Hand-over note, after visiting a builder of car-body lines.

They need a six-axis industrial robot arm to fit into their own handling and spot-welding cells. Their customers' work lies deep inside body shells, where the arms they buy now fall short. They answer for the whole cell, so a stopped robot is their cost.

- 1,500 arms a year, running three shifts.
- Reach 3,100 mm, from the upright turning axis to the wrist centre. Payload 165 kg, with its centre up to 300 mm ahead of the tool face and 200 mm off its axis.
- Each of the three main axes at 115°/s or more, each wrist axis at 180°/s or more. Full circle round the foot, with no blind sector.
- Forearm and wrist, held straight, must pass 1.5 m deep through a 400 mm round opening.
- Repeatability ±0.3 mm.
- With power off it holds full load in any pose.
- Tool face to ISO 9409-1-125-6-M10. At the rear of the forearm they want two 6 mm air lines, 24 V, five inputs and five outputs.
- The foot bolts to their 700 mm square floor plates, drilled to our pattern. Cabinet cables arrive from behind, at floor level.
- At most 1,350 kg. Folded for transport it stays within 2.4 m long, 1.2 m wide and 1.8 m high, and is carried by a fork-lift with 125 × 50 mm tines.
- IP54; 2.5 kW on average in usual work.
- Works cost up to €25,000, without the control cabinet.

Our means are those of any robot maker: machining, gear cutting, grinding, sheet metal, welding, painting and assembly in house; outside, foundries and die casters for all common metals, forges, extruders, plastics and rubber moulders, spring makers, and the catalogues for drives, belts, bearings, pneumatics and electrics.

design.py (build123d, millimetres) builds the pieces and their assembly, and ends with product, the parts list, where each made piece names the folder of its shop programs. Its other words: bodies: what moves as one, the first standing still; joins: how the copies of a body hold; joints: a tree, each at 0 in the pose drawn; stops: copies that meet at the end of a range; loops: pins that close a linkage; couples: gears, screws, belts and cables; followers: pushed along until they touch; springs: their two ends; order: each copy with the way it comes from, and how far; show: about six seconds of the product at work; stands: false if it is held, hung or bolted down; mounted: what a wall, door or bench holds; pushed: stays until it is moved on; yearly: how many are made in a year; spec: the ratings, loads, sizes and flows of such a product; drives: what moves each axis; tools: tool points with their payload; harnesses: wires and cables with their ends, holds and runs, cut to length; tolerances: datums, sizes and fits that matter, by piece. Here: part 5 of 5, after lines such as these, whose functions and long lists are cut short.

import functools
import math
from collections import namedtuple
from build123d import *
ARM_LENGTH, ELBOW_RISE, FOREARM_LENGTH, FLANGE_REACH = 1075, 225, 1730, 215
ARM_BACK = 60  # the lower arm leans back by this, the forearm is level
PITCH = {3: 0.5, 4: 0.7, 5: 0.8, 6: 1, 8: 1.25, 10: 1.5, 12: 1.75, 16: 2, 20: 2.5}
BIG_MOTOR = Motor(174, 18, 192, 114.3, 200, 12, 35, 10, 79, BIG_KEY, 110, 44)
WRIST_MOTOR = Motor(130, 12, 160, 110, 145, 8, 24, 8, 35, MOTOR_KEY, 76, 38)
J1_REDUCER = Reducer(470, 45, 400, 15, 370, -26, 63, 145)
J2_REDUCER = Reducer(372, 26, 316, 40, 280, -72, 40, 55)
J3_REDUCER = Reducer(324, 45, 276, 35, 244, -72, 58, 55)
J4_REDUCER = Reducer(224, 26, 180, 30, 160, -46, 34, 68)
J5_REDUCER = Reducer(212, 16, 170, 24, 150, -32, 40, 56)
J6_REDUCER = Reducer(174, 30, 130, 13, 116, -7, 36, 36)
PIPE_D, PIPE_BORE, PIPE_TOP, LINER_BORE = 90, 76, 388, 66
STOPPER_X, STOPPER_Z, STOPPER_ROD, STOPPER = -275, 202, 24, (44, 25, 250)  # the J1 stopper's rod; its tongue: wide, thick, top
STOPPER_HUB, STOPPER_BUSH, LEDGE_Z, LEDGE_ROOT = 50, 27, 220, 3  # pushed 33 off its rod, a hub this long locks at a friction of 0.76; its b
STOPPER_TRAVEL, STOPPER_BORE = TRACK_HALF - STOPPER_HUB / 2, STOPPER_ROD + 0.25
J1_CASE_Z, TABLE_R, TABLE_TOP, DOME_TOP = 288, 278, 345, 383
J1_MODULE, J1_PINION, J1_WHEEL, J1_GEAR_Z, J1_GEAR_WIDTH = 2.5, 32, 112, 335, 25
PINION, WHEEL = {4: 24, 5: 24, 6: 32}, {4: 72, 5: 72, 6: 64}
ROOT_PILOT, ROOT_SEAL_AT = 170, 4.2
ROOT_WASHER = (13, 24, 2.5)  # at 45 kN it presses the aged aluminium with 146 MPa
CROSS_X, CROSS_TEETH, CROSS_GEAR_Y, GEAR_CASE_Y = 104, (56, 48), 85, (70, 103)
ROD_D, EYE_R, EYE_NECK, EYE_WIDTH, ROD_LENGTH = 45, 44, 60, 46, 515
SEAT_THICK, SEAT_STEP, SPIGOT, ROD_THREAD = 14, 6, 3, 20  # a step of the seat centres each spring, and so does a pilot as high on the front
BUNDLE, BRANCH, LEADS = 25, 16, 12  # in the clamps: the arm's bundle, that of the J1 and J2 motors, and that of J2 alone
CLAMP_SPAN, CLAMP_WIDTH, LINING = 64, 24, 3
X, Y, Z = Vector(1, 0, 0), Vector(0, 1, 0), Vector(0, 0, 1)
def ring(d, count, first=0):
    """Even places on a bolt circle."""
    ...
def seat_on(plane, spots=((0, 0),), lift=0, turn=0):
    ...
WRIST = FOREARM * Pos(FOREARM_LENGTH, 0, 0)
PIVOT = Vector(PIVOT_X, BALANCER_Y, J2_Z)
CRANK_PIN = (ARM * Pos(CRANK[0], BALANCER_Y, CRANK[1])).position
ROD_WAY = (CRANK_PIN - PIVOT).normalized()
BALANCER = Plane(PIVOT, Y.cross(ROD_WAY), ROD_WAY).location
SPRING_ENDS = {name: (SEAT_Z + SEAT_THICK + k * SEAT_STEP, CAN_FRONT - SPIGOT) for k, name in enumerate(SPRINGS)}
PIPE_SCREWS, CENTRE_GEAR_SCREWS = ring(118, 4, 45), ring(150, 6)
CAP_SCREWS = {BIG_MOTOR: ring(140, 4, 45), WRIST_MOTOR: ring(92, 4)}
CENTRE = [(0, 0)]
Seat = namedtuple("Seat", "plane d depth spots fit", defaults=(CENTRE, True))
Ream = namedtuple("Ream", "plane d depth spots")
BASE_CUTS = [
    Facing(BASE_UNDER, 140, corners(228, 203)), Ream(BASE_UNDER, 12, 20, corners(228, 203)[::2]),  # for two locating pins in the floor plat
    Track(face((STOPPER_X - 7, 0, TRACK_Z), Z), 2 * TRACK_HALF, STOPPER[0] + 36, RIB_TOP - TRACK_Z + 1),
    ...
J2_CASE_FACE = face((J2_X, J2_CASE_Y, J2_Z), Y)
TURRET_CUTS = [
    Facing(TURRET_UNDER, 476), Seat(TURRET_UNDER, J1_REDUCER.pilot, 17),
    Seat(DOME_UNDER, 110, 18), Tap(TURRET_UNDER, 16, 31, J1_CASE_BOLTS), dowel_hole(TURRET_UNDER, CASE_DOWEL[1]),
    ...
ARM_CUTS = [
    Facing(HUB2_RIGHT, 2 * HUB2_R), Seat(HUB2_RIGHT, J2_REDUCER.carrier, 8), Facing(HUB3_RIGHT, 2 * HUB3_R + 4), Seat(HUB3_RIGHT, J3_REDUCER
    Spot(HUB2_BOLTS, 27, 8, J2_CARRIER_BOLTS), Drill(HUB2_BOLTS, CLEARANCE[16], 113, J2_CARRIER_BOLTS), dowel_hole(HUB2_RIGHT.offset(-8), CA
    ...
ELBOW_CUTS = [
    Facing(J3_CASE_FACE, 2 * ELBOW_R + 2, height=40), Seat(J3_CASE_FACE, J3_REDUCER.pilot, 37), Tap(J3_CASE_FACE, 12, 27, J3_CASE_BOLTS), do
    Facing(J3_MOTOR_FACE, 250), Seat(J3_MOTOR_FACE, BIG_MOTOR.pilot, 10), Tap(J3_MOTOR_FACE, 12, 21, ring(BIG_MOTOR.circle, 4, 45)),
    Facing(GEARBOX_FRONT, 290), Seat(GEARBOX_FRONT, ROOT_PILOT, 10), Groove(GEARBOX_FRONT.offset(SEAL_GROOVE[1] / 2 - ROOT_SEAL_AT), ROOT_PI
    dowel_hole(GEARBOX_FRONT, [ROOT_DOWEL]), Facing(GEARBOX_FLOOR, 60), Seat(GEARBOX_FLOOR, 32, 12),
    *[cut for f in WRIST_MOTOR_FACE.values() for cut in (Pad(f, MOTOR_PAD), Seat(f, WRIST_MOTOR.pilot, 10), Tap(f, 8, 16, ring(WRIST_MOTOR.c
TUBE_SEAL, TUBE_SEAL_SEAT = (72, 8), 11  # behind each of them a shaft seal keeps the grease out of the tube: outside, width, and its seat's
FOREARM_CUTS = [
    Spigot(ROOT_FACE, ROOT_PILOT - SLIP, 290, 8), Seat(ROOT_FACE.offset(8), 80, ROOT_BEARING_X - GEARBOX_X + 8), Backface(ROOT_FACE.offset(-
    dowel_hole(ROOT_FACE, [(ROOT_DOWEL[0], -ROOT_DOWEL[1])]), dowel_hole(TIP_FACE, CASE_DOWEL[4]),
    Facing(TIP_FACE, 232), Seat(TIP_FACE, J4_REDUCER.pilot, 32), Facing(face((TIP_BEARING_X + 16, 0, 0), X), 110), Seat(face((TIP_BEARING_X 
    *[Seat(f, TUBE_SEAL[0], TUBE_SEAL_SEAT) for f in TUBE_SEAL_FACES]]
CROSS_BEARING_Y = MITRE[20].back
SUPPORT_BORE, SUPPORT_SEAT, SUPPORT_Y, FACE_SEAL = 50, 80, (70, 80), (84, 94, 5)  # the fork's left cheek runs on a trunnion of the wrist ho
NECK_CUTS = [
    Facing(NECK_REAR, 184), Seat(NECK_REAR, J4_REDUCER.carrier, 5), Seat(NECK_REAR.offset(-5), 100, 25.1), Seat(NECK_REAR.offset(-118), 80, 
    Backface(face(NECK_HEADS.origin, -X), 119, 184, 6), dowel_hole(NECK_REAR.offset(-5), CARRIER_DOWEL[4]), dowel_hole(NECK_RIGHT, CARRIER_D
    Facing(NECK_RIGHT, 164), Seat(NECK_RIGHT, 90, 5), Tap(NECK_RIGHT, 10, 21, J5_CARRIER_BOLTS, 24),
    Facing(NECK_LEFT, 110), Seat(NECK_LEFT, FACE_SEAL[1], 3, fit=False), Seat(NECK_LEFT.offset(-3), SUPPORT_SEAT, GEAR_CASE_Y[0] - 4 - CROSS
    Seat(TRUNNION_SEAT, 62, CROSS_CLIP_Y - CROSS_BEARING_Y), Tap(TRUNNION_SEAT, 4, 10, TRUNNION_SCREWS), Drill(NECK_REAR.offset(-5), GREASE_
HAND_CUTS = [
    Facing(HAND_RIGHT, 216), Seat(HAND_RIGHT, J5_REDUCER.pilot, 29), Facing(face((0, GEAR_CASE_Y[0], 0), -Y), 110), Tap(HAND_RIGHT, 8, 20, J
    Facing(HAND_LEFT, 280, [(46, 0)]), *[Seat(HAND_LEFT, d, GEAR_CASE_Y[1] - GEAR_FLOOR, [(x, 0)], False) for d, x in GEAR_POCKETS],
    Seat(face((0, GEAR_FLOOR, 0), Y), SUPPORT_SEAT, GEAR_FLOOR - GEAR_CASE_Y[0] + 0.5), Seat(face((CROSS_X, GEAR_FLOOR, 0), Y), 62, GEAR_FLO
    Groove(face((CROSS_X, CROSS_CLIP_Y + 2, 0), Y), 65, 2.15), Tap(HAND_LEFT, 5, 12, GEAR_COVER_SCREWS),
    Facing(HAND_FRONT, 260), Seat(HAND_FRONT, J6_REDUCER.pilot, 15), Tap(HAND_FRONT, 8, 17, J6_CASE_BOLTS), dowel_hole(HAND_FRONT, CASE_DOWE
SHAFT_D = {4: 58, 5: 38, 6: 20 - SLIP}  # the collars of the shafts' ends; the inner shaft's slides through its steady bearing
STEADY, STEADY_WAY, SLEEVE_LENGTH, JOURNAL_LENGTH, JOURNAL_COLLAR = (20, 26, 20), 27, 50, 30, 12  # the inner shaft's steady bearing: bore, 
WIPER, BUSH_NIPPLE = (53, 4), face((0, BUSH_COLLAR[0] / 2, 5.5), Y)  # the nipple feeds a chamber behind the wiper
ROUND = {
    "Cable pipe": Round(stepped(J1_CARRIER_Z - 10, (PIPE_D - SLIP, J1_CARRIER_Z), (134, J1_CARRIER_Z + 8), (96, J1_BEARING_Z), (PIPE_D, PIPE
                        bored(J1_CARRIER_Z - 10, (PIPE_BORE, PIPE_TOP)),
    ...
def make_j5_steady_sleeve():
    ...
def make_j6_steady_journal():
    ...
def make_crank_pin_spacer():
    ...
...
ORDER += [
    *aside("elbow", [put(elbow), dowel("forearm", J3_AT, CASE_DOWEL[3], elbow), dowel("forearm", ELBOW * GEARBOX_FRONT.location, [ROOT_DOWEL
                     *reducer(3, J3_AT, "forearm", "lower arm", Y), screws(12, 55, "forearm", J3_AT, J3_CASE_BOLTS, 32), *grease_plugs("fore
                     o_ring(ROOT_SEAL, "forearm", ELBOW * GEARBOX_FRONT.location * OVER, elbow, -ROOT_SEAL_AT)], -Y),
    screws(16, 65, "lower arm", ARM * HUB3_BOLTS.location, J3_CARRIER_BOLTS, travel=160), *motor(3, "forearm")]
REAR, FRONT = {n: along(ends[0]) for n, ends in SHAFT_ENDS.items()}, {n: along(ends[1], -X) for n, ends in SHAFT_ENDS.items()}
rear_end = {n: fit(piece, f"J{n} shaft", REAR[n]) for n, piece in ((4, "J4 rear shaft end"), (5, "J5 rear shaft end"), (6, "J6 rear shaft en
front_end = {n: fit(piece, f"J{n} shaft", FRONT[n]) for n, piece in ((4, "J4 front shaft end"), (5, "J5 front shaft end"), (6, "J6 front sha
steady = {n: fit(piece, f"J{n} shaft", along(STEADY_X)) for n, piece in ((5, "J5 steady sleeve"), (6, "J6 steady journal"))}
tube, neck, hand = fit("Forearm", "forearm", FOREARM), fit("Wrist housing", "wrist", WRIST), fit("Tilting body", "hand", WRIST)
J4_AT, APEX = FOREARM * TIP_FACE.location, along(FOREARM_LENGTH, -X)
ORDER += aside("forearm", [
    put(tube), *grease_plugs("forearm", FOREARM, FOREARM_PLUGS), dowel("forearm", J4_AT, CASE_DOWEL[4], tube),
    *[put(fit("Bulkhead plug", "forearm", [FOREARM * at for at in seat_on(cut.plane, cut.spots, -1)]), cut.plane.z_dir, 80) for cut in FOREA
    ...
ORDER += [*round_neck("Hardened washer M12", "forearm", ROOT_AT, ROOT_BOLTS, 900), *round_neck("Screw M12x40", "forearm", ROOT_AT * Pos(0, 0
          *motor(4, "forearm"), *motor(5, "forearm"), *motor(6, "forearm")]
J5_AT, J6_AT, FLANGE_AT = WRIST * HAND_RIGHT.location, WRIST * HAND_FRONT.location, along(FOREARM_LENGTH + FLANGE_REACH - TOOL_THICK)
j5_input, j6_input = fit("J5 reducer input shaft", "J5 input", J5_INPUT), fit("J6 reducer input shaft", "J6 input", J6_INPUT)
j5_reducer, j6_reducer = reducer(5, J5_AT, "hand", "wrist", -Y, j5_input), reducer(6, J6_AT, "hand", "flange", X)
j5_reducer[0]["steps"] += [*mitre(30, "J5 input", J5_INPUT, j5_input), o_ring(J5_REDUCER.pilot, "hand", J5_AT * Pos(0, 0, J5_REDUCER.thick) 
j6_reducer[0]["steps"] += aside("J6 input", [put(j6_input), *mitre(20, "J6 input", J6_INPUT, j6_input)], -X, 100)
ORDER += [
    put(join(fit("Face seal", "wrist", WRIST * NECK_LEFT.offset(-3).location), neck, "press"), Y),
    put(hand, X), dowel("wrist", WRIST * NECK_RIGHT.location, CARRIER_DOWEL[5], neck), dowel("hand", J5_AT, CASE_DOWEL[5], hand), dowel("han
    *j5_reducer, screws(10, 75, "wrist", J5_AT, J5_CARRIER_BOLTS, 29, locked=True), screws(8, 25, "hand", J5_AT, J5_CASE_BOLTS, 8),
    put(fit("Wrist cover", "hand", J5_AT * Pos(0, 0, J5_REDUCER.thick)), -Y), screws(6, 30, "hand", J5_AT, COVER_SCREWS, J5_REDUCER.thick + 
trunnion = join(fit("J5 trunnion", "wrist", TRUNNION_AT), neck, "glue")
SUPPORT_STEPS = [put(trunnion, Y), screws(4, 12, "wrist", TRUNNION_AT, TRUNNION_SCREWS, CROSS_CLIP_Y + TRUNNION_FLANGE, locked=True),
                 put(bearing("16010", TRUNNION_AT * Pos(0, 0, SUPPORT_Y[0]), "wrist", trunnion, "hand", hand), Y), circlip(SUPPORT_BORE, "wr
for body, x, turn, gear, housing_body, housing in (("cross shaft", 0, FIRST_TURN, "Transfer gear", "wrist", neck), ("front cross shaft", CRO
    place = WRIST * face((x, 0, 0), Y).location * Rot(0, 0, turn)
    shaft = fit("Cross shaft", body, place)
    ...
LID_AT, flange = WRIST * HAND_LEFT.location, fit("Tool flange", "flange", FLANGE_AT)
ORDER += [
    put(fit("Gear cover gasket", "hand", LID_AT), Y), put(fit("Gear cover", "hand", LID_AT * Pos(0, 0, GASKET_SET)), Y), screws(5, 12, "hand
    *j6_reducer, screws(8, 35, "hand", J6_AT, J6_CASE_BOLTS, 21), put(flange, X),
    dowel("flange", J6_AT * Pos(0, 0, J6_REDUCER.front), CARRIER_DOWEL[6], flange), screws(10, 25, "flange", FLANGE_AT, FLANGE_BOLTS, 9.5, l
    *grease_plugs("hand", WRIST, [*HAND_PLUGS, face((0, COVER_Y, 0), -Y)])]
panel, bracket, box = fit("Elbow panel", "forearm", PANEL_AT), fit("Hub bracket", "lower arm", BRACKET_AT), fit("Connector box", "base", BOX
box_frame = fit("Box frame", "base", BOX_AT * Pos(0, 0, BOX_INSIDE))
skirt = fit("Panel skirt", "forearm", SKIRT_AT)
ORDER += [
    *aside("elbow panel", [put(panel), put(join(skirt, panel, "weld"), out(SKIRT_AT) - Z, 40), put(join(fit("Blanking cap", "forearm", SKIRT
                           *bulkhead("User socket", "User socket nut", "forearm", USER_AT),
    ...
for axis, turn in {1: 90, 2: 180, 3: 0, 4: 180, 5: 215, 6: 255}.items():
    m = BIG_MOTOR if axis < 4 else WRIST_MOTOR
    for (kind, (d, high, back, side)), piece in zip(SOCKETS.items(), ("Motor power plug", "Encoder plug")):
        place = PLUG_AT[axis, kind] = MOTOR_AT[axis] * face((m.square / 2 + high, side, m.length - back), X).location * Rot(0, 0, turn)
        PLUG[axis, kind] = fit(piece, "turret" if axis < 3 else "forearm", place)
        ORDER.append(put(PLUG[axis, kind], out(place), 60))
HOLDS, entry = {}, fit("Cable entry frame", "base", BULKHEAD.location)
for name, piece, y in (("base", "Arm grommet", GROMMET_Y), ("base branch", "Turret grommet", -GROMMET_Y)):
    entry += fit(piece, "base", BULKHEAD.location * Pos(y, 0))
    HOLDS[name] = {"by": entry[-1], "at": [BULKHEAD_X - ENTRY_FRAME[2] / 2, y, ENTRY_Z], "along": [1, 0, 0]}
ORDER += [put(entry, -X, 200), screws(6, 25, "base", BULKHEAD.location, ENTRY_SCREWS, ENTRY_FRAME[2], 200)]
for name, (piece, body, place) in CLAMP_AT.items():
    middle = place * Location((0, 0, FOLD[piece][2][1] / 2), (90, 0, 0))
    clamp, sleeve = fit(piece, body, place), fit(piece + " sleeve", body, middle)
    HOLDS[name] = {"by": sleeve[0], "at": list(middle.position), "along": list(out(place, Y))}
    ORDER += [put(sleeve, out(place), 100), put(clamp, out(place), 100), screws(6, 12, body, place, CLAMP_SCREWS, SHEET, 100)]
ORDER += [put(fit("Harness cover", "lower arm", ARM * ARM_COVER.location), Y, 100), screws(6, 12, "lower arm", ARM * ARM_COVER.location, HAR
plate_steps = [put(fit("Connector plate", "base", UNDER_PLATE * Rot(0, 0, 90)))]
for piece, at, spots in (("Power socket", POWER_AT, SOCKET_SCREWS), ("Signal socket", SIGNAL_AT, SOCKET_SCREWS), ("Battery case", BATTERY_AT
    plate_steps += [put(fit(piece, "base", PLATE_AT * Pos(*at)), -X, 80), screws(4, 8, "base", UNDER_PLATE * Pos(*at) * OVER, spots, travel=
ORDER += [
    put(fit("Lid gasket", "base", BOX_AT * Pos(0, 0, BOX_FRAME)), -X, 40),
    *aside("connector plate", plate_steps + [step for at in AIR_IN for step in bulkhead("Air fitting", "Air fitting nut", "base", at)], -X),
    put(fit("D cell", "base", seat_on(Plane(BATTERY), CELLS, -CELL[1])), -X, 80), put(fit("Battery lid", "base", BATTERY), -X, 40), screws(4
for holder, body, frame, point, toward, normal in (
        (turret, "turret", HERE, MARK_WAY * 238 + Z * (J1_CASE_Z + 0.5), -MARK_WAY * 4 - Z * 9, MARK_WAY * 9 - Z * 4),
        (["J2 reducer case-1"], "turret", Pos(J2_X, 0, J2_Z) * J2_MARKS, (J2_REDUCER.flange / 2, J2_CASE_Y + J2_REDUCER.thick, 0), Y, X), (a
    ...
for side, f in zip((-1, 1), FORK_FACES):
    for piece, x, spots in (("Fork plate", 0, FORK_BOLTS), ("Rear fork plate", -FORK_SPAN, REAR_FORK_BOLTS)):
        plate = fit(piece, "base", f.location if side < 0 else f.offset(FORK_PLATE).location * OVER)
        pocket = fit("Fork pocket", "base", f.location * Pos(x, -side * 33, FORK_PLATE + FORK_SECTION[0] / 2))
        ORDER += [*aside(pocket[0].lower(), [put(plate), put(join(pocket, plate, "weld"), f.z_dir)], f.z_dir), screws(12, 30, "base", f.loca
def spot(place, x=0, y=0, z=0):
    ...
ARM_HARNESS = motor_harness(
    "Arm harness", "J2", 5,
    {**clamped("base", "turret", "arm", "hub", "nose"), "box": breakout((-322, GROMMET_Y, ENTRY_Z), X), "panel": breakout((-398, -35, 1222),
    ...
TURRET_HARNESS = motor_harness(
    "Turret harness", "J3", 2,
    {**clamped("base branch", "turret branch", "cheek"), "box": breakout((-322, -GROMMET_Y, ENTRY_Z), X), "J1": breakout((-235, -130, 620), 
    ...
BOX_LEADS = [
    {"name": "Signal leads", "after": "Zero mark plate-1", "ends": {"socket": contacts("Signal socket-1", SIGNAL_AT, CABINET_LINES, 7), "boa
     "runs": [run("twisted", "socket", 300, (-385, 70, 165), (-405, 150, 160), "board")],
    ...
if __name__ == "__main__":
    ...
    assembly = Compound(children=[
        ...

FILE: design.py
        AT["Shaft seal 17x25"][0] * make_shaft_seal(17, 25.02, 3),  # Shaft seal 17x25-1
        AT["Shaft seal 20x28"][0] * make_shaft_seal(SHAFT_D[6], 28, 4),  # Shaft seal 20x28-1
        *[at * piece for piece in [make_shaft_seal(SHAFT_D[4], *TUBE_SEAL)] for at in AT["Shaft seal 58x72"]],  # Shaft seal 58x72
        *[at * piece for piece in [make_diamond_pin()] for at in AT["Diamond pin"]],  # Diamond pin
        *[at * piece for piece in [make_ring(*ROOT_WASHER)] for at in AT["Hardened washer M12"]],  # Hardened washer M12
        AT["J5 steady sleeve"][0] * make_j5_steady_sleeve(),  # J5 steady sleeve-1
        AT["J6 steady journal"][0] * make_j6_steady_journal(),  # J6 steady journal-1
        AT["J6 rear shaft tube"][0] * make_j6_rear_shaft_tube(),  # J6 rear shaft tube-1

        AT["Steady bearing"][0] * make_ring(STEADY[0] + 0.03, STEADY[1] + 0.02, STEADY[2]),  # Steady bearing-1
        *[at * piece for piece in [make_screw(12, 35)] for at in AT["Screw M12x35, thread lock"]],  # Screw M12x35, thread lock
        *[at * piece for piece in [make_j2_buffer()] for at in AT["J2 buffer"]],  # J2 buffer
        *[at * piece for piece in [make_j2_buffer_plate()] for at in AT["J2 buffer plate"]],  # J2 buffer plate
        *[at * piece for piece in [make_j3_buffer()] for at in AT["J3 buffer"]],  # J3 buffer
        *[at * piece for piece in [make_j3_buffer_plate()] for at in AT["J3 buffer plate"]],  # J3 buffer plate
        AT["J1 stopper"][0] * make_j1_stopper(),  # J1 stopper-1
        AT["Stopper rod"][0] * make_stopper_rod(),  # Stopper rod-1
        *[at * piece for piece in [make_ring(STOPPER_ROD + 0.08, STOPPER_BUSH + 0.04, STOPPER_HUB / 2)] for at in AT["Stopper bush"]],  # Stopper bush
        AT["Pipe liner"][0] * make_pipe_liner(),  # Pipe liner-1
        AT["Crank pin spacer"][0] * make_crank_pin_spacer(),  # Crank pin spacer-1
        AT["Rod wiper"][0] * make_shaft_seal(ROD_D, *WIPER),  # Rod wiper-1
        AT["Grease nipple M6"][0] * make_grease_nipple(6),  # Grease nipple M6-1
        *[at * piece for piece in [make_grease_nipple(10)] for at in AT["Grease nipple M10"]],  # Grease nipple M10
        *[at * piece for piece in [make_screw(8, 30)] for at in AT["Screw M8x30"]],  # Screw M8x30
        *[at * piece for piece in [make_box_end()] for at in AT["Box end"]],  # Box end
        AT["Box frame"][0] * make_box_frame(),  # Box frame-1
        AT["Lid gasket"][0] * make_lid_gasket(),  # Lid gasket-1
        AT["Box gasket"][0] * make_box_gasket(),  # Box gasket-1
        *[at * piece for piece in [make_ring(*BOX_SPACER, FOAM_SET)] for at in AT["Box spacer"]],  # Box spacer
        *[at * piece for piece in [make_screw(6, 16)] for at in AT["Screw M6x16"]],  # Screw M6x16
        *[at * piece for piece in [make_encoder_cap_gasket()] for at in AT["Encoder cap gasket"]],  # Encoder cap gasket
        *[at * piece for piece in [make_wrist_cap_gasket()] for at in AT["Wrist cap gasket"]],  # Wrist cap gasket
        AT["Cable entry frame"][0] * make_entry_frame(),  # Cable entry frame-1
        AT["Arm grommet"][0] * make_grommet(BUNDLE),  # Arm grommet-1
        AT["Turret grommet"][0] * make_grommet(BRANCH),  # Turret grommet-1
        *[at * piece for piece in [make_clamp_sleeve(BUNDLE)] for at in AT["Cable clamp sleeve"]],  # Cable clamp sleeve
        AT["Branch clamp sleeve"][0] * make_clamp_sleeve(BRANCH),  # Branch clamp sleeve-1
        AT["Motor lead clamp sleeve"][0] * make_clamp_sleeve(LEADS),  # Motor lead clamp sleeve-1
        *[at * piece for piece in [make_screw(6, 25)] for at in AT["Screw M6x25"]],  # Screw M6x25
        *[at * piece for piece in [make_witness_mark()] for at in AT["Witness mark"]],  # Witness mark
        AT["J1 buffer"][0] * make_j1_buffer(),  # J1 buffer-1
    ])

YELLOW, GREY, BLACK, RED = "#f5cf1b paint", "#3d4a50 paint", "black paint", "#d5222a plastic"
GEAR_STEEL, SHAFT_STEEL, S355, S235, DC01 = "case-hardening steel 16MnCr5", "alloy steel 42CrMo4", "structural steel S355", "mild steel S235", "steel DC01"
RATIO = {1: 45, 2: 208, 3: 192, 4: 41, 5: 40, 6: 52}  # of the reducers
REDUCER_NAME = {n: f"{kind}cycloidal reducer, {rated} N m rated, ratio {RATIO[n]}, with angular-contact main bearings and lip seal"
                for n, kind, rated in ((1, "hollow ", 3900), (2, "", 7000), (3, "", 5900), (4, "hollow ", 1225), (5, "", 1000), (6, "", 600))}
MOTOR_NAME = {BIG_MOTOR: "AC servo motor 40 N m 4000 rpm 400 V, with 60 N m brake and absolute encoder", WRIST_MOTOR: "AC servo motor 12 N m 4000 rpm 400 V, with 12 N m brake and absolute encoder"}
ENTRY_NAME = "split cable entry frame 160x80 with gasket and two slit grommets, packed with sealing compound, IP54"
COMBINED_NAME = "combined needle roller and thrust ball bearing NKX 17, 17x26x25"
BEARING_KIND = {"3206": "double-row angular-contact ball", "NA4908-2RS": "sealed needle roller"}
BEARING_NAME = {code: "BEARING 6002" if code == "6002" else "{} bearing {} {}x{}x{}".format(BEARING_KIND.get(code, "deep-groove ball"), code, *size) for code, size in BEARING.items()}


def made(folder, material, finish, **more):
    return {"folder": folder, "material": material, "finish": finish, **more}


def bought(name, finish, **more):
    return {"bought": name, "finish": finish, **more}


def thread(d, start, end, male=False, pitch=None):
    return {"male": male, "d": d, "pitch": pitch or PITCH[d], "from": list(start), "to": list(end)}


def tapped(patterns):
    return [thread(h.size, (*p, h.start), (*p, h.end)) for h in patterns for p in h.spots]


def motor_threads(m, rotor):
    if rotor:
        return tapped([Holes(CENTRE, 8, -m.tip, 18 - m.tip)])
    sockets = [thread(d, (m.square / 2 + high, side, m.length - back), (m.square / 2 + high - 11, side, m.length - back), True, 1) for d, high, back, side in SOCKETS.values()]
    return tapped([Holes(CAP_SCREWS[m], 4, m.length, m.length - 11)]) + sockets


def hinge(name, on, moves, at, axis, span=None):
    return {"name": name, "type": "hinge", "on": on, "moves": moves, "at": list(at), "axis": list(axis), **({"range": span} if span else {})}


def spindle(body, on, at, axis):
    return hinge(body, on, body, at, axis)


def couple(follows, drive, ratio, follower, driver, **more):
    return {"follows": follows, "drive": drive, "ratio": ratio, "between": [follower, driver], **more}


def drive(axis, rated, peak, speed, **more):
    name, copy = ("Main motor", axis) if axis < 4 else ("Wrist motor", axis - 3)
    return {"joint": f"J{axis}", "by": [f"{name} stator-{copy}", f"{name} rotor-{copy}"], "rated": rated, "peak": peak, "speed": speed, "brake": True, **more}


def registers(cuts, *pilots):
    """Pilots, bearing seats and the pin holes beside them. The first pilot and the face at its mouth are the datums."""
    close = [cut for cut in cuts if isinstance(cut, Ream) or isinstance(cut, Seat) and cut.fit and cut.d in pilots]
    datum = next(cut for cut in close if cut.d == pilots[0])
    return {"datums": [spot(datum.plane.location, datum.d / 2 + 3), spot(datum.plane.location, datum.d / 2, z=1 - datum.depth)],
            "features": [{"at": spot(at, z=1 - cut.depth if isinstance(cut, Ream) or cut.depth < 12 else -cut.depth / 2), "d": cut.d, "size": "H7", "position": 0.16} for cut in close for at in seat_on(cut.plane, cut.spots)]}


product = {
    "name": "Six-axis industrial robot arm, long forearm, 3100 mm reach",
    "yearly": 1500,
    "pieces": {
        "Base": made("base", "cast iron", GREY),
        "Cable pipe": made("cable_pipe", S355, "steel"),
        "Turret": made("turret", "ductile iron", YELLOW),
        "J1 reducer input gear": bought(REDUCER_NAME[1], "steel", grams=4000, threads=tapped([Holes(CENTRE_GEAR_SCREWS, 8, J1_GEAR_Z, 320)])),
        "O-ring 86": bought("ORING 86x2.5", "black rubber", material="rubber NBR"),
        "J1 reducer case": bought(REDUCER_NAME[1], "blackened steel", grams=30000, threads=tapped(REDUCER_HOLES[1][1])),
        "J1 reducer carrier": bought(REDUCER_NAME[1], "steel", grams=46000, threads=tapped(REDUCER_HOLES[1][3])),
        "O-ring 396": bought("ORING 396x2.5", "black rubber", material="rubber NBR"),
        "O-ring 176": bought("ORING 176x2.5", "black rubber", material="rubber NBR"),
        "Bearing 6818 inner ring": bought(BEARING_NAME["6818"], "steel"),
        "Bearing 6818 outer ring": bought(BEARING_NAME["6818"], "steel"),
        "Centre gear": made("centre_gear", GEAR_STEEL, "steel"),
        "Circlip 90": bought("circlip DIN 471 90x3", "blackened steel", material="spring steel", flexible=True),
        "Lip seal": bought("radial shaft seal DIN 3760 A 90x110x12 NBR", "black rubber", material="rubber NBR"),
        "Main motor stator": bought(MOTOR_NAME[BIG_MOTOR], BLACK, grams=17000, threads=motor_threads(BIG_MOTOR, False)),
        "Main motor rotor": bought(MOTOR_NAME[BIG_MOTOR], "steel", grams=8800, threads=motor_threads(BIG_MOTOR, True)),
        "Main motor brake": bought(MOTOR_NAME[BIG_MOTOR], "zinc steel", grams=3000),
        "Main motor encoder": bought(MOTOR_NAME[BIG_MOTOR], "black plastic", grams=300),
        "O-ring 110": bought("ORING 110.3x2.5", "black rubber", material="rubber NBR"),
        "Key 10x8x56": bought("parallel key DIN 6885 A 10x8x56", "steel"),
        "J1 pinion": made("j1_pinion", GEAR_STEEL, "steel"),
        "Shaft end washer 44": bought("shaft end washer 8.4 x 44 x 4", "blackened steel"),
        "Encoder cap": made("encoder_cap", "PC-ABS V0", RED),
        "Grease plug": bought("ISO4026 M10x10", "blackened steel"),
        "Outlet plug": bought("ISO4026 M16x16", "blackened steel"),
        "Lower arm": made("lower_arm", "ductile iron", YELLOW),
        "J2 reducer case": bought(REDUCER_NAME[2], "blackened steel", grams=14000, threads=tapped(REDUCER_HOLES[2][1])),
        "J2 reducer carrier": bought(REDUCER_NAME[2], "steel", grams=56000, threads=tapped(REDUCER_HOLES[2][3])),
        "O-ring 312": bought("ORING 312x2.5", "black rubber", material="rubber NBR"),
        "J2 reducer input gear": bought(REDUCER_NAME[2], "steel", grams=750),
        "Core hole plug": bought("ribbed hole plug 40", "black plastic", material="LDPE"),
        "Balancer canister": made("balancer_canister", "ductile iron", YELLOW),
        "Rod eye": made("rod_eye", "steel C45", YELLOW, threads=[thread(ROD_THREAD, (0, -EYE_NECK, 0), (0, -31, 0))]),
        "Pivot pin": made("pivot_pin", SHAFT_STEEL, "blackened steel"),
        "Crank pin": made("crank_pin", SHAFT_STEEL, "blackened steel"),
        "Bearing NA4908-2RS inner ring": bought(BEARING_NAME["NA4908-2RS"], "steel"),
        "Bearing NA4908-2RS outer ring": bought(BEARING_NAME["NA4908-2RS"], "steel"),
        "Balancer rod": made("balancer_rod", SHAFT_STEEL, "chrome", threads=[thread(d, (0, 0, a), (0, 0, b), True) for d, a, b in ROUND["Balancer rod"].threads]),
        "Spring seat": made("spring_seat", S355, "steel"),
        "Lock nut M20": bought("ISO7040 M20", "zinc steel"),
        "Balancer spring": made("balancer_spring", "spring steel", "blackened steel"),
        "Inner balancer spring": made("inner_balancer_spring", "spring steel", "blackened steel"),
        "Balancer front plate": made("balancer_front_plate", S355, YELLOW),
        "Rod bush": made("rod_bush", "phosphor bronze", "bronze"),
        "Balancer rear cover": made("balancer_rear_cover", S235, YELLOW),
        "Pivot thrust washer": bought("bronze thrust washer 50x78x4", "bronze", material="phosphor bronze"),
        "Trunnion thrust washer": bought("bronze thrust washer 50x78x2", "bronze", material="phosphor bronze"),
        "Elbow housing": made("elbow_housing", "ductile iron", YELLOW),
        "J3 reducer case": bought(REDUCER_NAME[3], "blackened steel", grams=16000, threads=tapped(REDUCER_HOLES[3][1])),
        "J3 reducer carrier": bought(REDUCER_NAME[3], "steel", grams=43000, threads=tapped(REDUCER_HOLES[3][3])),
        "O-ring 272": bought("ORING 272x2.5", "black rubber", material="rubber NBR"),
        "O-ring 169": bought("ORING 169x2.5", "black rubber", material="rubber NBR"),
        "J3 reducer input gear": bought(REDUCER_NAME[3], "steel", grams=750),
        "J4 rear shaft end": made("j4_rear_shaft_end", S355, "steel"),
        "J5 rear shaft end": made("j5_rear_shaft_end", S355, "steel"),
        "J6 rear shaft end": made("j6_rear_shaft_end", S355, "steel"),
        "J4 front shaft end": made("j4_front_shaft_end", S355, "steel"),
        "J5 front shaft end": made("j5_front_shaft_end", S355, "steel"),
        "J6 front shaft end": made("j6_front_shaft_end", GEAR_STEEL, "steel"),
        "Forearm": made("forearm", "aluminium A356", YELLOW),  # T6, from the foundry
        "Wrist housing": made("wrist_housing", "ductile iron", YELLOW),
        "Tilting body": made("tilting_body", "ductile iron", YELLOW),
        "Bulkhead plug": bought("ISO4026 M8x8", "blackened steel"),
        "J4 shaft tube": made("j4_shaft_tube", S355, "steel"),
        "Wave spring": bought("wave spring washer for a bearing of 80, 71x79, 5 high when free, 300 N at 3", "blackened steel", material="spring steel", grams=6),
        "Bearing 6911 inner ring": bought(BEARING_NAME["6911"], "steel"),
        "Bearing 6911 outer ring": bought(BEARING_NAME["6911"], "steel"),
        "Bearing 6010 inner ring": bought(BEARING_NAME["6010"], "steel"),
        "Bearing 6010 outer ring": bought(BEARING_NAME["6010"], "steel"),
        "Key 5x5x32": bought("parallel key DIN 6885 A 5x5x32", "steel"),
        "J4 wheel": made("j4_wheel", GEAR_STEEL, "steel"),
        "Circlip 55": bought("circlip DIN 471 55x2", "blackened steel", material="spring steel", flexible=True),
        "J4 reducer input gear": bought(REDUCER_NAME[4], "steel", grams=500),
        "Circlip 50": bought("circlip DIN 471 50x2", "blackened steel", material="spring steel", flexible=True),
        "J4 reducer case": bought(REDUCER_NAME[4], "blackened steel", grams=4500, threads=tapped(REDUCER_HOLES[4][1])),
        "J4 reducer carrier": bought(REDUCER_NAME[4], "steel", grams=8500, threads=tapped(REDUCER_HOLES[4][3])),
        "O-ring 106": bought("ORING 106x2.5", "black rubber", material="rubber NBR"),
        "J5 shaft tube": made("j5_shaft_tube", S355, "steel"),
        "Bearing 6807 inner ring": bought(BEARING_NAME["6807"], "steel"),
        "Bearing 6807 outer ring": bought(BEARING_NAME["6807"], "steel"),
        "J5 wheel": made("j5_wheel", GEAR_STEEL, "steel"),
        "Bearing 6407 inner ring": bought(BEARING_NAME["6407"], "steel"),
        "Bearing 6407 outer ring": bought(BEARING_NAME["6407"], "steel"),
        "Bearing spacer": made("bearing_spacer", S355, "steel"),
        "Bearing 6307 inner ring": bought(BEARING_NAME["6307"], "steel"),
        "Bearing 6307 outer ring": bought(BEARING_NAME["6307"], "steel"),
        "Mitre gear 30": bought("hardened and lapped mitre bevel gear, module 2.5, 30 teeth, splined bore", "steel"),
        "J6 shaft tube": made("j6_shaft_tube", S355, "steel"),
        "J6 shaft bush": bought("oil-filled sintered bronze bush 17x25x20", "bronze", material="sintered bronze"),
        "Bearing NKX17 outer ring": bought(COMBINED_NAME, "steel"),
        "Bearing NKX17 shaft washer": bought(COMBINED_NAME, "steel"),
        "Mitre gear 20": bought("hardened and lapped mitre bevel gear, module 2.5, 20 teeth, splined bore", "steel"),
        "J6 wheel": made("j6_wheel", GEAR_STEEL, "steel"),
        "Bearing 6002 inner ring": bought(BEARING_NAME["6002"], "steel"),
        "Bearing 6002 outer ring": bought(BEARING_NAME["6002"], "steel"),
        "Wrist motor stator": bought(MOTOR_NAME[WRIST_MOTOR], BLACK, grams=7000, threads=motor_threads(WRIST_MOTOR, False)),
        "Wrist motor rotor": bought(MOTOR_NAME[WRIST_MOTOR], "steel", grams=2900, threads=motor_threads(WRIST_MOTOR, True)),
        "Wrist motor brake": bought(MOTOR_NAME[WRIST_MOTOR], "zinc steel", grams=1300),
        "Wrist motor encoder": bought(MOTOR_NAME[WRIST_MOTOR], "black plastic", grams=200),
        "Key 8x7x22": bought("parallel key DIN 6885 A 8x7x22", "steel"),
        "J4 pinion": made("j4_pinion", GEAR_STEEL, "steel"),
        "Shaft end washer 32": bought("shaft end washer 8.4 x 32 x 4", "blackened steel"),
        "Wrist encoder cap": made("wrist_encoder_cap", "PC-ABS V0", RED),
        "J5 pinion": made("j5_pinion", GEAR_STEEL, "steel"),
        "J6 pinion": made("j6_pinion", GEAR_STEEL, "steel"),
        "J5 reducer input shaft": bought(REDUCER_NAME[5], "steel", grams=1300),
        "J6 reducer input shaft": bought(REDUCER_NAME[6], "steel", grams=450),
        "J5 reducer case": bought(REDUCER_NAME[5], "blackened steel", grams=3200, threads=tapped(REDUCER_HOLES[5][1])),
        "J5 reducer carrier": bought(REDUCER_NAME[5], "steel", grams=7500, threads=tapped(REDUCER_HOLES[5][3])),
        "O-ring 166": bought("ORING 166x2.5", "black rubber", material="rubber NBR"),
        "O-ring 138": bought("ORING 138x2.5", "black rubber", material="rubber NBR"),
        "O-ring 196": bought("ORING 196x2.5", "black rubber", material="rubber NBR"),
        "O-ring 10": bought("ORING 10x2.5", "black rubber", material="rubber NBR"),
        "J6 reducer case": bought(REDUCER_NAME[6], "blackened steel", grams=3000, threads=tapped(REDUCER_HOLES[6][1])),
        "J6 reducer carrier": bought(REDUCER_NAME[6], "steel", grams=3400, threads=tapped(REDUCER_HOLES[6][3])),
        "O-ring 126": bought("ORING 126x2.5", "black rubber", material="rubber NBR"),
        "Wrist cover": made("wrist_cover", "aluminium 6061-T6", YELLOW),
        "Cross shaft": made("cross_shaft", SHAFT_STEEL, "steel"),
        "Bearing 3206 inner ring": bought(BEARING_NAME["3206"], "steel"),
        "Bearing 3206 outer ring": bought(BEARING_NAME["3206"], "steel"),
        "Circlip 62": bought("circlip DIN 472 62x2", "blackened steel", material="spring steel", flexible=True),
        "J5 trunnion": made("j5_trunnion", SHAFT_STEEL, "steel"),
        "Bearing 16010 inner ring": bought(BEARING_NAME["16010"], "steel"),
        "Bearing 16010 outer ring": bought(BEARING_NAME["16010"], "steel"),
        "Transfer gear": made("transfer_gear", GEAR_STEEL, "steel"),
        "Front transfer gear": made("front_transfer_gear", GEAR_STEEL, "steel"),
        "Face seal": bought("axial lip seal 84x94x5 NBR", "black rubber", material="rubber NBR"),
        "Gear cover gasket": made("gear_cover_gasket", "rubber NBR", "black rubber"),
        "Gear cover": made("gear_cover", S235, YELLOW),
        "Tool flange": made("tool_flange", SHAFT_STEEL, "blackened steel"),
        "Elbow panel": made("elbow_panel", DC01, YELLOW),
        "Hub bracket": made("hub_bracket", DC01, YELLOW),
        "Panel skirt": made("panel_skirt", DC01, YELLOW),
        "Blanking cap": bought("ribbed hole plug 25", "white plastic", material="LDPE"),
        "Harness cover": made("harness_cover", DC01, YELLOW),
        "Connector box": made("connector_box", DC01, GREY),
        "User socket": bought("circular panel socket, 12 poles, with cap", "aluminium", grams=140, threads=[thread(30, (0, 0, 0), (0, 0, -16), True, 1.5)]),
        "User socket nut": bought("panel nut M30x1.5", "zinc steel", threads=[thread(30, (0, 0, 0), (0, 0, 5), pitch=1.5)]),
        "Air fitting": bought("push-in bulkhead fitting for 6 mm hose", "nickel", grams=30, threads=[thread(14, (0, 0, 0), (0, 0, -18), True, 1)]),
        "Air fitting nut": bought("panel nut M14x1", "nickel", threads=[thread(14, (0, 0, 0), (0, 0, 4), pitch=1)]),
        "Clinch nut M6": bought("CLINCH M6", "zinc steel"),
        "Standoff M3x8": bought("STANDOFF M3x8", "zinc steel"),
        "Encoder junction board": made("encoder_junction_board", "FR4", "green plastic"),
        "Earth lock washer": bought("serrated lock washer DIN 6798 A 6.4", "zinc steel"),
        "Earth screw": bought("ISO4762 M6x16", "zinc steel"),
        "Zero mark plate": made("zero_mark_plate", DC01, "zinc steel"),
        "Motor power plug": bought("angled M23 power plug, 6 poles, 30 A 630 V, crimps to 6 mm2", "dark grey paint", grams=130, threads=[thread(SOCKETS["power"][0], (0, 0, -9), (0, 0, 0), pitch=1)]),
        "Encoder plug": bought("angled M12 signal plug, 8 poles", "black plastic", grams=25, threads=[thread(SOCKETS["encoder"][0], (0, 0, -9), (0, 0, 0), pitch=1)]),
        "Cable clamp": made("cable_clamp", DC01, YELLOW),
        "Branch clamp": made("branch_clamp", DC01, YELLOW),
        "Motor lead clamp": made("motor_lead_clamp", DC01, YELLOW),
        "Connector plate": made("connector_plate", DC01, GREY),
        "Power socket": bought("modular heavy-duty panel socket, 12 poles of 40 A, 24 of 10 A and earth, 500 V, with flange gasket", "aluminium", grams=320, threads=tapped([Holes(SOCKET_SCREWS, 4, 0, 7)])),
        "Signal socket": bought("heavy-duty panel socket, 40 poles, 10 A 250 V, with flange gasket", "aluminium", grams=300, threads=tapped([Holes(SOCKET_SCREWS, 4, 0, 7)])),
        "Battery case": bought("panel battery holder for four D cells in series, with leads and gaskets", "black plastic", grams=150, threads=tapped([Holes(BATTERY_SCREWS + ring(92, 2), 4, 0, 7)])),
        "D cell": bought("alkaline cell LR20 1.5 V", "zinc steel", grams=140),
        "Battery lid": bought("battery holder lid with bridge contacts", "black plastic", grams=50),
        "Fork plate": made("fork_plate", S355, BLACK),
        "Fork pocket": made("fork_pocket", S355, BLACK),
        "Rear fork plate": made("rear_fork_plate", S355, BLACK),
        "Circlip 16": bought("circlip DIN 471 16x1", "blackened steel", material="spring steel", flexible=True),
        "Circlip 19": bought("circlip DIN 471 19x1.2", "blackened steel", material="spring steel", flexible=True),
        "Circlip 24": bought("circlip DIN 471 24x1.2", "blackened steel", material="spring steel", flexible=True),
        "Circlip 34": bought("circlip DIN 471 34x1.5", "blackened steel", material="spring steel", flexible=True),
        "Shim ring 17": bought("shim ring 17x34, chosen 0.3 to 1.7 thick", "steel"),
        "Front shim ring 17": bought("shim ring 17x24, chosen 0.3 to 1.7 thick", "steel"),
        "Shim ring 35": bought("shim ring 35x45, chosen 0.3 to 1.7 thick", "steel"),
        "Shim ring 50": bought("shim ring 50x62, chosen 0.1 to 1 thick", "steel"),
        "Shaft seal 38x47": bought("radial shaft seal 38x47x4 NBR", "black rubber", material="rubber NBR"),
        "Shaft seal 40x47": bought("radial shaft seal 40x47x4 NBR", "black rubber", material="rubber NBR"),
        "Shaft seal 40x68": bought("radial shaft seal 40x68x8 NBR", "black rubber", material="rubber NBR"),
        "Shaft seal 17x25": bought("radial shaft seal 17x25x3 NBR", "black rubber", material="rubber NBR"),
        "Shaft seal 20x28": bought("radial shaft seal 20x28x4 NBR", "black rubber", material="rubber NBR"),
        "Shaft seal 58x72": bought("radial shaft seal DIN 3760 A 58x72x8 NBR", "black rubber", material="rubber NBR"),
        "Diamond pin": bought("hardened and ground diamond locating pin 8x20, shank p6, head f7", "steel"),
        "Hardened washer M12": bought("ISO7089 M12", "blackened steel"),
        "J5 steady sleeve": made("j5_steady_sleeve", S355, "steel"),
        "J6 steady journal": made("j6_steady_journal", GEAR_STEEL, "steel"),
        "J6 rear shaft tube": made("j6_rear_shaft_tube", S355, "steel"),
        "Steady bearing": bought("sealed drawn-cup needle roller bearing HK 2020-2RS, 20x26x20", "steel"),
        "J2 buffer": made("j2_buffer", "rubber NBR", "black rubber"),
        "J2 buffer plate": made("j2_buffer_plate", DC01, "zinc steel"),
        "J3 buffer": made("j3_buffer", "rubber NBR", "black rubber"),
        "J3 buffer plate": made("j3_buffer_plate", DC01, "zinc steel"),
        "J1 stopper": made("j1_stopper", S355, "blackened steel"),
        "Stopper rod": made("stopper_rod", SHAFT_STEEL, "blackened steel"),
        "Stopper bush": bought("PTFE-lined wrapped steel bush ISO 3547, 24x27x25", "zinc steel"),
        "Pipe liner": made("pipe_liner", "acetal (POM)", "black plastic"),
        "Crank pin spacer": made("crank_pin_spacer", S355, "blackened steel"),
        "Rod wiper": bought("metal-cased rod wiper 45x53x4 NBR", "black rubber", material="rubber NBR"),
        "Grease nipple M6": bought("grease nipple DIN 71412 A M6", "zinc steel", threads=[thread(6, (0, 0, 0), (0, 0, -5.5), True)]),
        "Grease nipple M10": bought("grease nipple DIN 71412 A M10", "zinc steel", threads=[thread(10, (0, 0, 0), (0, 0, -5.5), True)]),
        "Box end": made("box_end", DC01, GREY),
        "Box frame": made("box_frame", DC01, GREY),
        "Lid gasket": made("lid_gasket", "foam", "black rubber"),
        "Box gasket": made("box_gasket", "foam", "black rubber"),
        "Box spacer": bought("steel spacer ring 6.4x12x2", "zinc steel"),
        "Encoder cap gasket": made("encoder_cap_gasket", "rubber NBR", "black rubber"),
        "Wrist cap gasket": made("wrist_cap_gasket", "rubber NBR", "black rubber"),
        "Cable entry frame": bought(ENTRY_NAME, "black plastic", material="PA6"),
        "Arm grommet": bought(ENTRY_NAME, "black rubber", material="rubber NBR"),
        "Turret grommet": bought(ENTRY_NAME, "black rubber", material="rubber NBR"),
        "Cable clamp sleeve": bought(f"slit rubber cable sleeve {BUNDLE}x{LINING}", "black rubber", material="rubber NBR"),
        "Branch clamp sleeve": bought(f"slit rubber cable sleeve {BRANCH}x{LINING}", "black rubber", material="rubber NBR"),
        "Motor lead clamp sleeve": bought(f"slit rubber cable sleeve {LEADS}x{LINING}", "black rubber", material="rubber NBR"),
        "Witness mark": made("witness_mark", "stainless steel 304", "stainless steel"),
        "J1 buffer": made("j1_buffer", "rubber NBR", "black rubber"),
        **{name: bought("ISO4762 " + name.split()[1].rstrip(","), "blackened steel") for name in AT if name.startswith("Screw ")},
    },
    "bodies": BODIES,
    # "glue" is retaining compound, which only fills the play of a spline or seat, and the bond under buffers and marks; "snap" is a circlip, or an O-ring stretched into its groove.
    "joins": JOINS,
    "joints": [
        hinge("J1", "base", "turret", (0, 0, J1_CASE_Z), Z, [-185, 185]),
        # The striker takes the stopper along from 172 degrees on, either way, and presses it against a rib at 187.
        # In a crash its tongue folds at about 145 kN, before the rib can break, and takes some 1.4 kJ; then the stopper is renewed.
        {"name": "J1 stopper", "type": "slide", "on": "base", "moves": "stopper", "at": [STOPPER_X, 0, STOPPER_Z], "axis": [0, 1, 0], "range": [-STOPPER_TRAVEL, STOPPER_TRAVEL]},
        hinge("J2", "turret", "lower arm", J2_CASE_FACE.origin, Y, [0, ARM_BACK + 76]),
        # J3 has this range over all poses of J2; at each pose the controller ends it before the forearm meets balancer, turret or base
        hinge("J3", "lower arm", "forearm", J3_AT.position, -Y, [-19, 293]),
        hinge("J4", "forearm", "wrist", J4_AT.position, X, [-360, 360]),
        hinge("J5", "wrist", "hand", J5_AT.position, -Y, [-125, 125]),
        hinge("J6", "hand", "flange", J6_AT.position, X, [-360, 360]),
        hinge("balancer swing", "turret", "balancer", PIVOT, Y, [-45, 1]),
        {"name": "balancer stroke", "type": "slide", "on": "balancer", "moves": "balancer rod", "at": list(PLATE_FACE.position), "axis": list(ROD_WAY), "range": [-189, 10]},
        spindle("centre gear", "base", (0, 0, J1_GEAR_Z), Z),
        spindle("J1 rotor", "turret", MOTOR_AT[1].position, Z),
        spindle("J2 rotor", "turret", MOTOR_AT[2].position, Y),
        spindle("J3 rotor", "forearm", MOTOR_AT[3].position, Y),
        *[spindle(f"J{n} rotor", "forearm", MOTOR_AT[n].position, X) for n in (4, 5, 6)],
        *[spindle(f"J{n} shaft", "wrist" if n == 5 else "forearm", (FRONT if n == 5 else REAR)[n].position, X) for n in (4, 5, 6)],
        spindle("J5 input", "wrist", J5_AT.position, -Y),
        spindle("cross shaft", "wrist", WRIST.position + Y * (CROSS_BEARING_Y + 12), Y),
        spindle("front cross shaft", "hand", WRIST.position + Vector(CROSS_X, CROSS_GEAR_Y, 0), Y),
        spindle("J6 input", "hand", J6_AT.position, X),
    ],
    "stops": [{"joint": "J1 stopper", "at": side * STOPPER_TRAVEL, "between": ["J1 stopper-1", "Base-1"]} for side in (-1, 1)],
    "followers": [{"joint": "J1 stopper", "between": ["J1 buffer-1", "Turret-1"], "pushed": True}],
    "loops": [{"between": ["balancer rod", "lower arm"], "at": list(CRANK_PIN), "axis": [0, 1, 0]}],

    # The wrist's trains have more than one driver: the J5 motor also follows J4, and the J6 motor J4 and J5. Each couple gives its own axis's share
    "couples": [
        couple("centre gear", "J1", 1 - RATIO[1], "J1 reducer input gear-1", "J1 reducer case-1", unit=True),
        couple("J1 rotor", "centre gear", -J1_WHEEL / J1_PINION * RATIO[1] / (RATIO[1] - 1), "J1 pinion-1", "Centre gear-1"),  # the mesh is 112 to 32; the rest of this ratio is the turret carrying the pinion round
        couple("J2 rotor", "J2", RATIO[2], "J2 reducer input gear-1", "J2 reducer carrier-1", unit=True),
        couple("J3 rotor", "J3", RATIO[3], "J3 reducer input gear-1", "J3 reducer carrier-1", unit=True),
        couple("J4 shaft", "J4", RATIO[4], "J4 reducer input gear-1", "J4 reducer carrier-1", unit=True),
        couple("J5 input", "J5", -RATIO[5], "J5 reducer input shaft-1", "J5 reducer case-1", unit=True),
        couple("J5 shaft", "J5 input", 1, "Mitre gear 30-1", "Mitre gear 30-2"),
        couple("J6 input", "J6", RATIO[6], "J6 reducer input shaft-1", "J6 reducer carrier-1", unit=True),
        couple("front cross shaft", "J6 input", -1, "Mitre gear 20-4", "Mitre gear 20-2"),
        couple("cross shaft", "front cross shaft", -CROSS_TEETH[1] / CROSS_TEETH[0], "Transfer gear-1", "Front transfer gear-1"),
        couple("J6 shaft", "cross shaft", 1, "Mitre gear 20-1", "Mitre gear 20-3"),
        *[couple(f"J{n} rotor", f"J{n} shaft", -WHEEL[n] / PINION[n], f"J{n} pinion-1", f"J{n} wheel-1") for n in (4, 5, 6)],
    ],
    # The two press on the seat, so that the rod pulls with 9.7 kN at the dead point and 24.4 kN at the front end of J2, where it carries 5800 N m.
    # They are ground SiCr bar, shot-peened and preset, and work between 270 and 765 MPa over the full stroke; they are greased, and the inner one is wound left-handed
    "springs": [{"copy": name + "-1", "from": ["balancer rod", spot(BALANCER, z=start)], "to": ["balancer", spot(BALANCER, z=end)]} for name, (start, end) in SPRING_ENDS.items()],
    # Rated: motor torque x ratio x 0.85 (0.75 in the wrist), or the reducer's rating where that is less.
    # With full payload on the flange, gravity asks 5900 N m of J2 at most, after the balancer, and 4800 of J3; with the load's centre 300 out, 6400 and 5300.
    # The brakes hold 12480 and 11520 N m: twice that, and J2 even with all springs broken. The controller limits the peaks.
    # J6 turns with J4 as well as with J5
    "drives": [drive(1, 3900, 9700, 130), drive(2, 7000, 15000, 115), drive(3, 5900, 12200, 125), drive(4, 1100, 3000, 180), drive(5, 1000, 2500, 180, **{"with": "J4"}), drive(6, 600, 1500, 260, **{"with": "J5"})],
    "tools": [{"on": "Tool flange-1", "at": list(WRIST.position + X * FLANGE_REACH), "payload_kg": 165}],
    # Supplies, all from the cabinet through the two sockets of the connector box:
    #   U, V, W of each motor: its channel of the six-axis amplifier, to 400 V; at rated torque 19 A (J1, 4 mm2), 25 and 23 A (J2, J3, 6 mm2) and 7.5 A (J4 to J6, 1.5 mm2); 57 and 22 A for a second
    #   brakes: the amplifier's brake outputs, 90 V and 0.4 A each, on two wires beside the motor's; they close when the stop circuit drops the contactors
    #   encoders: 5 V, 0.9 A in all, fused on the junction board; one data pair each to the amplifier; four D cells keep their count with 6 V
    #   tool: 24 V 1 A, five inputs and five outputs to the user socket, and two air lines
    "harnesses": [ARM_HARNESS, TURRET_HARNESS, *BOX_LEADS],
    "order": ORDER,
    "show": [
        {"move": {"J2": 60, "J3": 60}, "seconds": 1},
        {"move": {"J1": -50, "J2": 100, "J3": 70, "J5": -60}, "seconds": 1.2},
        {"move": {"J2": 70, "J3": 75, "J5": -95, "J6": 90}, "seconds": 1},
        {"move": {"J1": 55, "J2": 85, "J3": 90, "J4": 90, "J5": 50, "J6": -120}, "seconds": 1.6},
        {"move": {"J1": 0, "J2": 0, "J3": 0, "J4": 0, "J5": 0, "J6": 0}, "seconds": 1.5},
    ],
    "tolerances": {
        "Base": registers(BASE_CUTS, J1_REDUCER.carrier, PIPE_D), "Turret": registers(TURRET_CUTS, J1_REDUCER.pilot, J2_REDUCER.pilot, BIG_MOTOR.pilot), "Lower arm": registers(ARM_CUTS, J2_REDUCER.carrier, J3_REDUCER.carrier),
        "Elbow housing": registers(ELBOW_CUTS, J3_REDUCER.pilot, ROOT_PILOT), "Forearm": registers(FOREARM_CUTS, J4_REDUCER.pilot),
        "Wrist housing": registers(NECK_CUTS, J4_REDUCER.carrier, 62, 90), "Tilting body": registers(HAND_CUTS, J5_REDUCER.pilot, J6_REDUCER.pilot, 62, SUPPORT_SEAT),
        "Rod eye": {"datums": [[0, -EYE_R, -EYE_WIDTH / 2]], "features": [{"at": [0, -EYE_R, EYE_WIDTH / 2], "place": 0.05}]}},
    "stands": False,
    "mounted": ["Base-1"],
    "spec": {"grams": 1139000, "watts": 2500, "ip": 54, "mates": [["Tool flange-1", "PCD 125"]]},
}
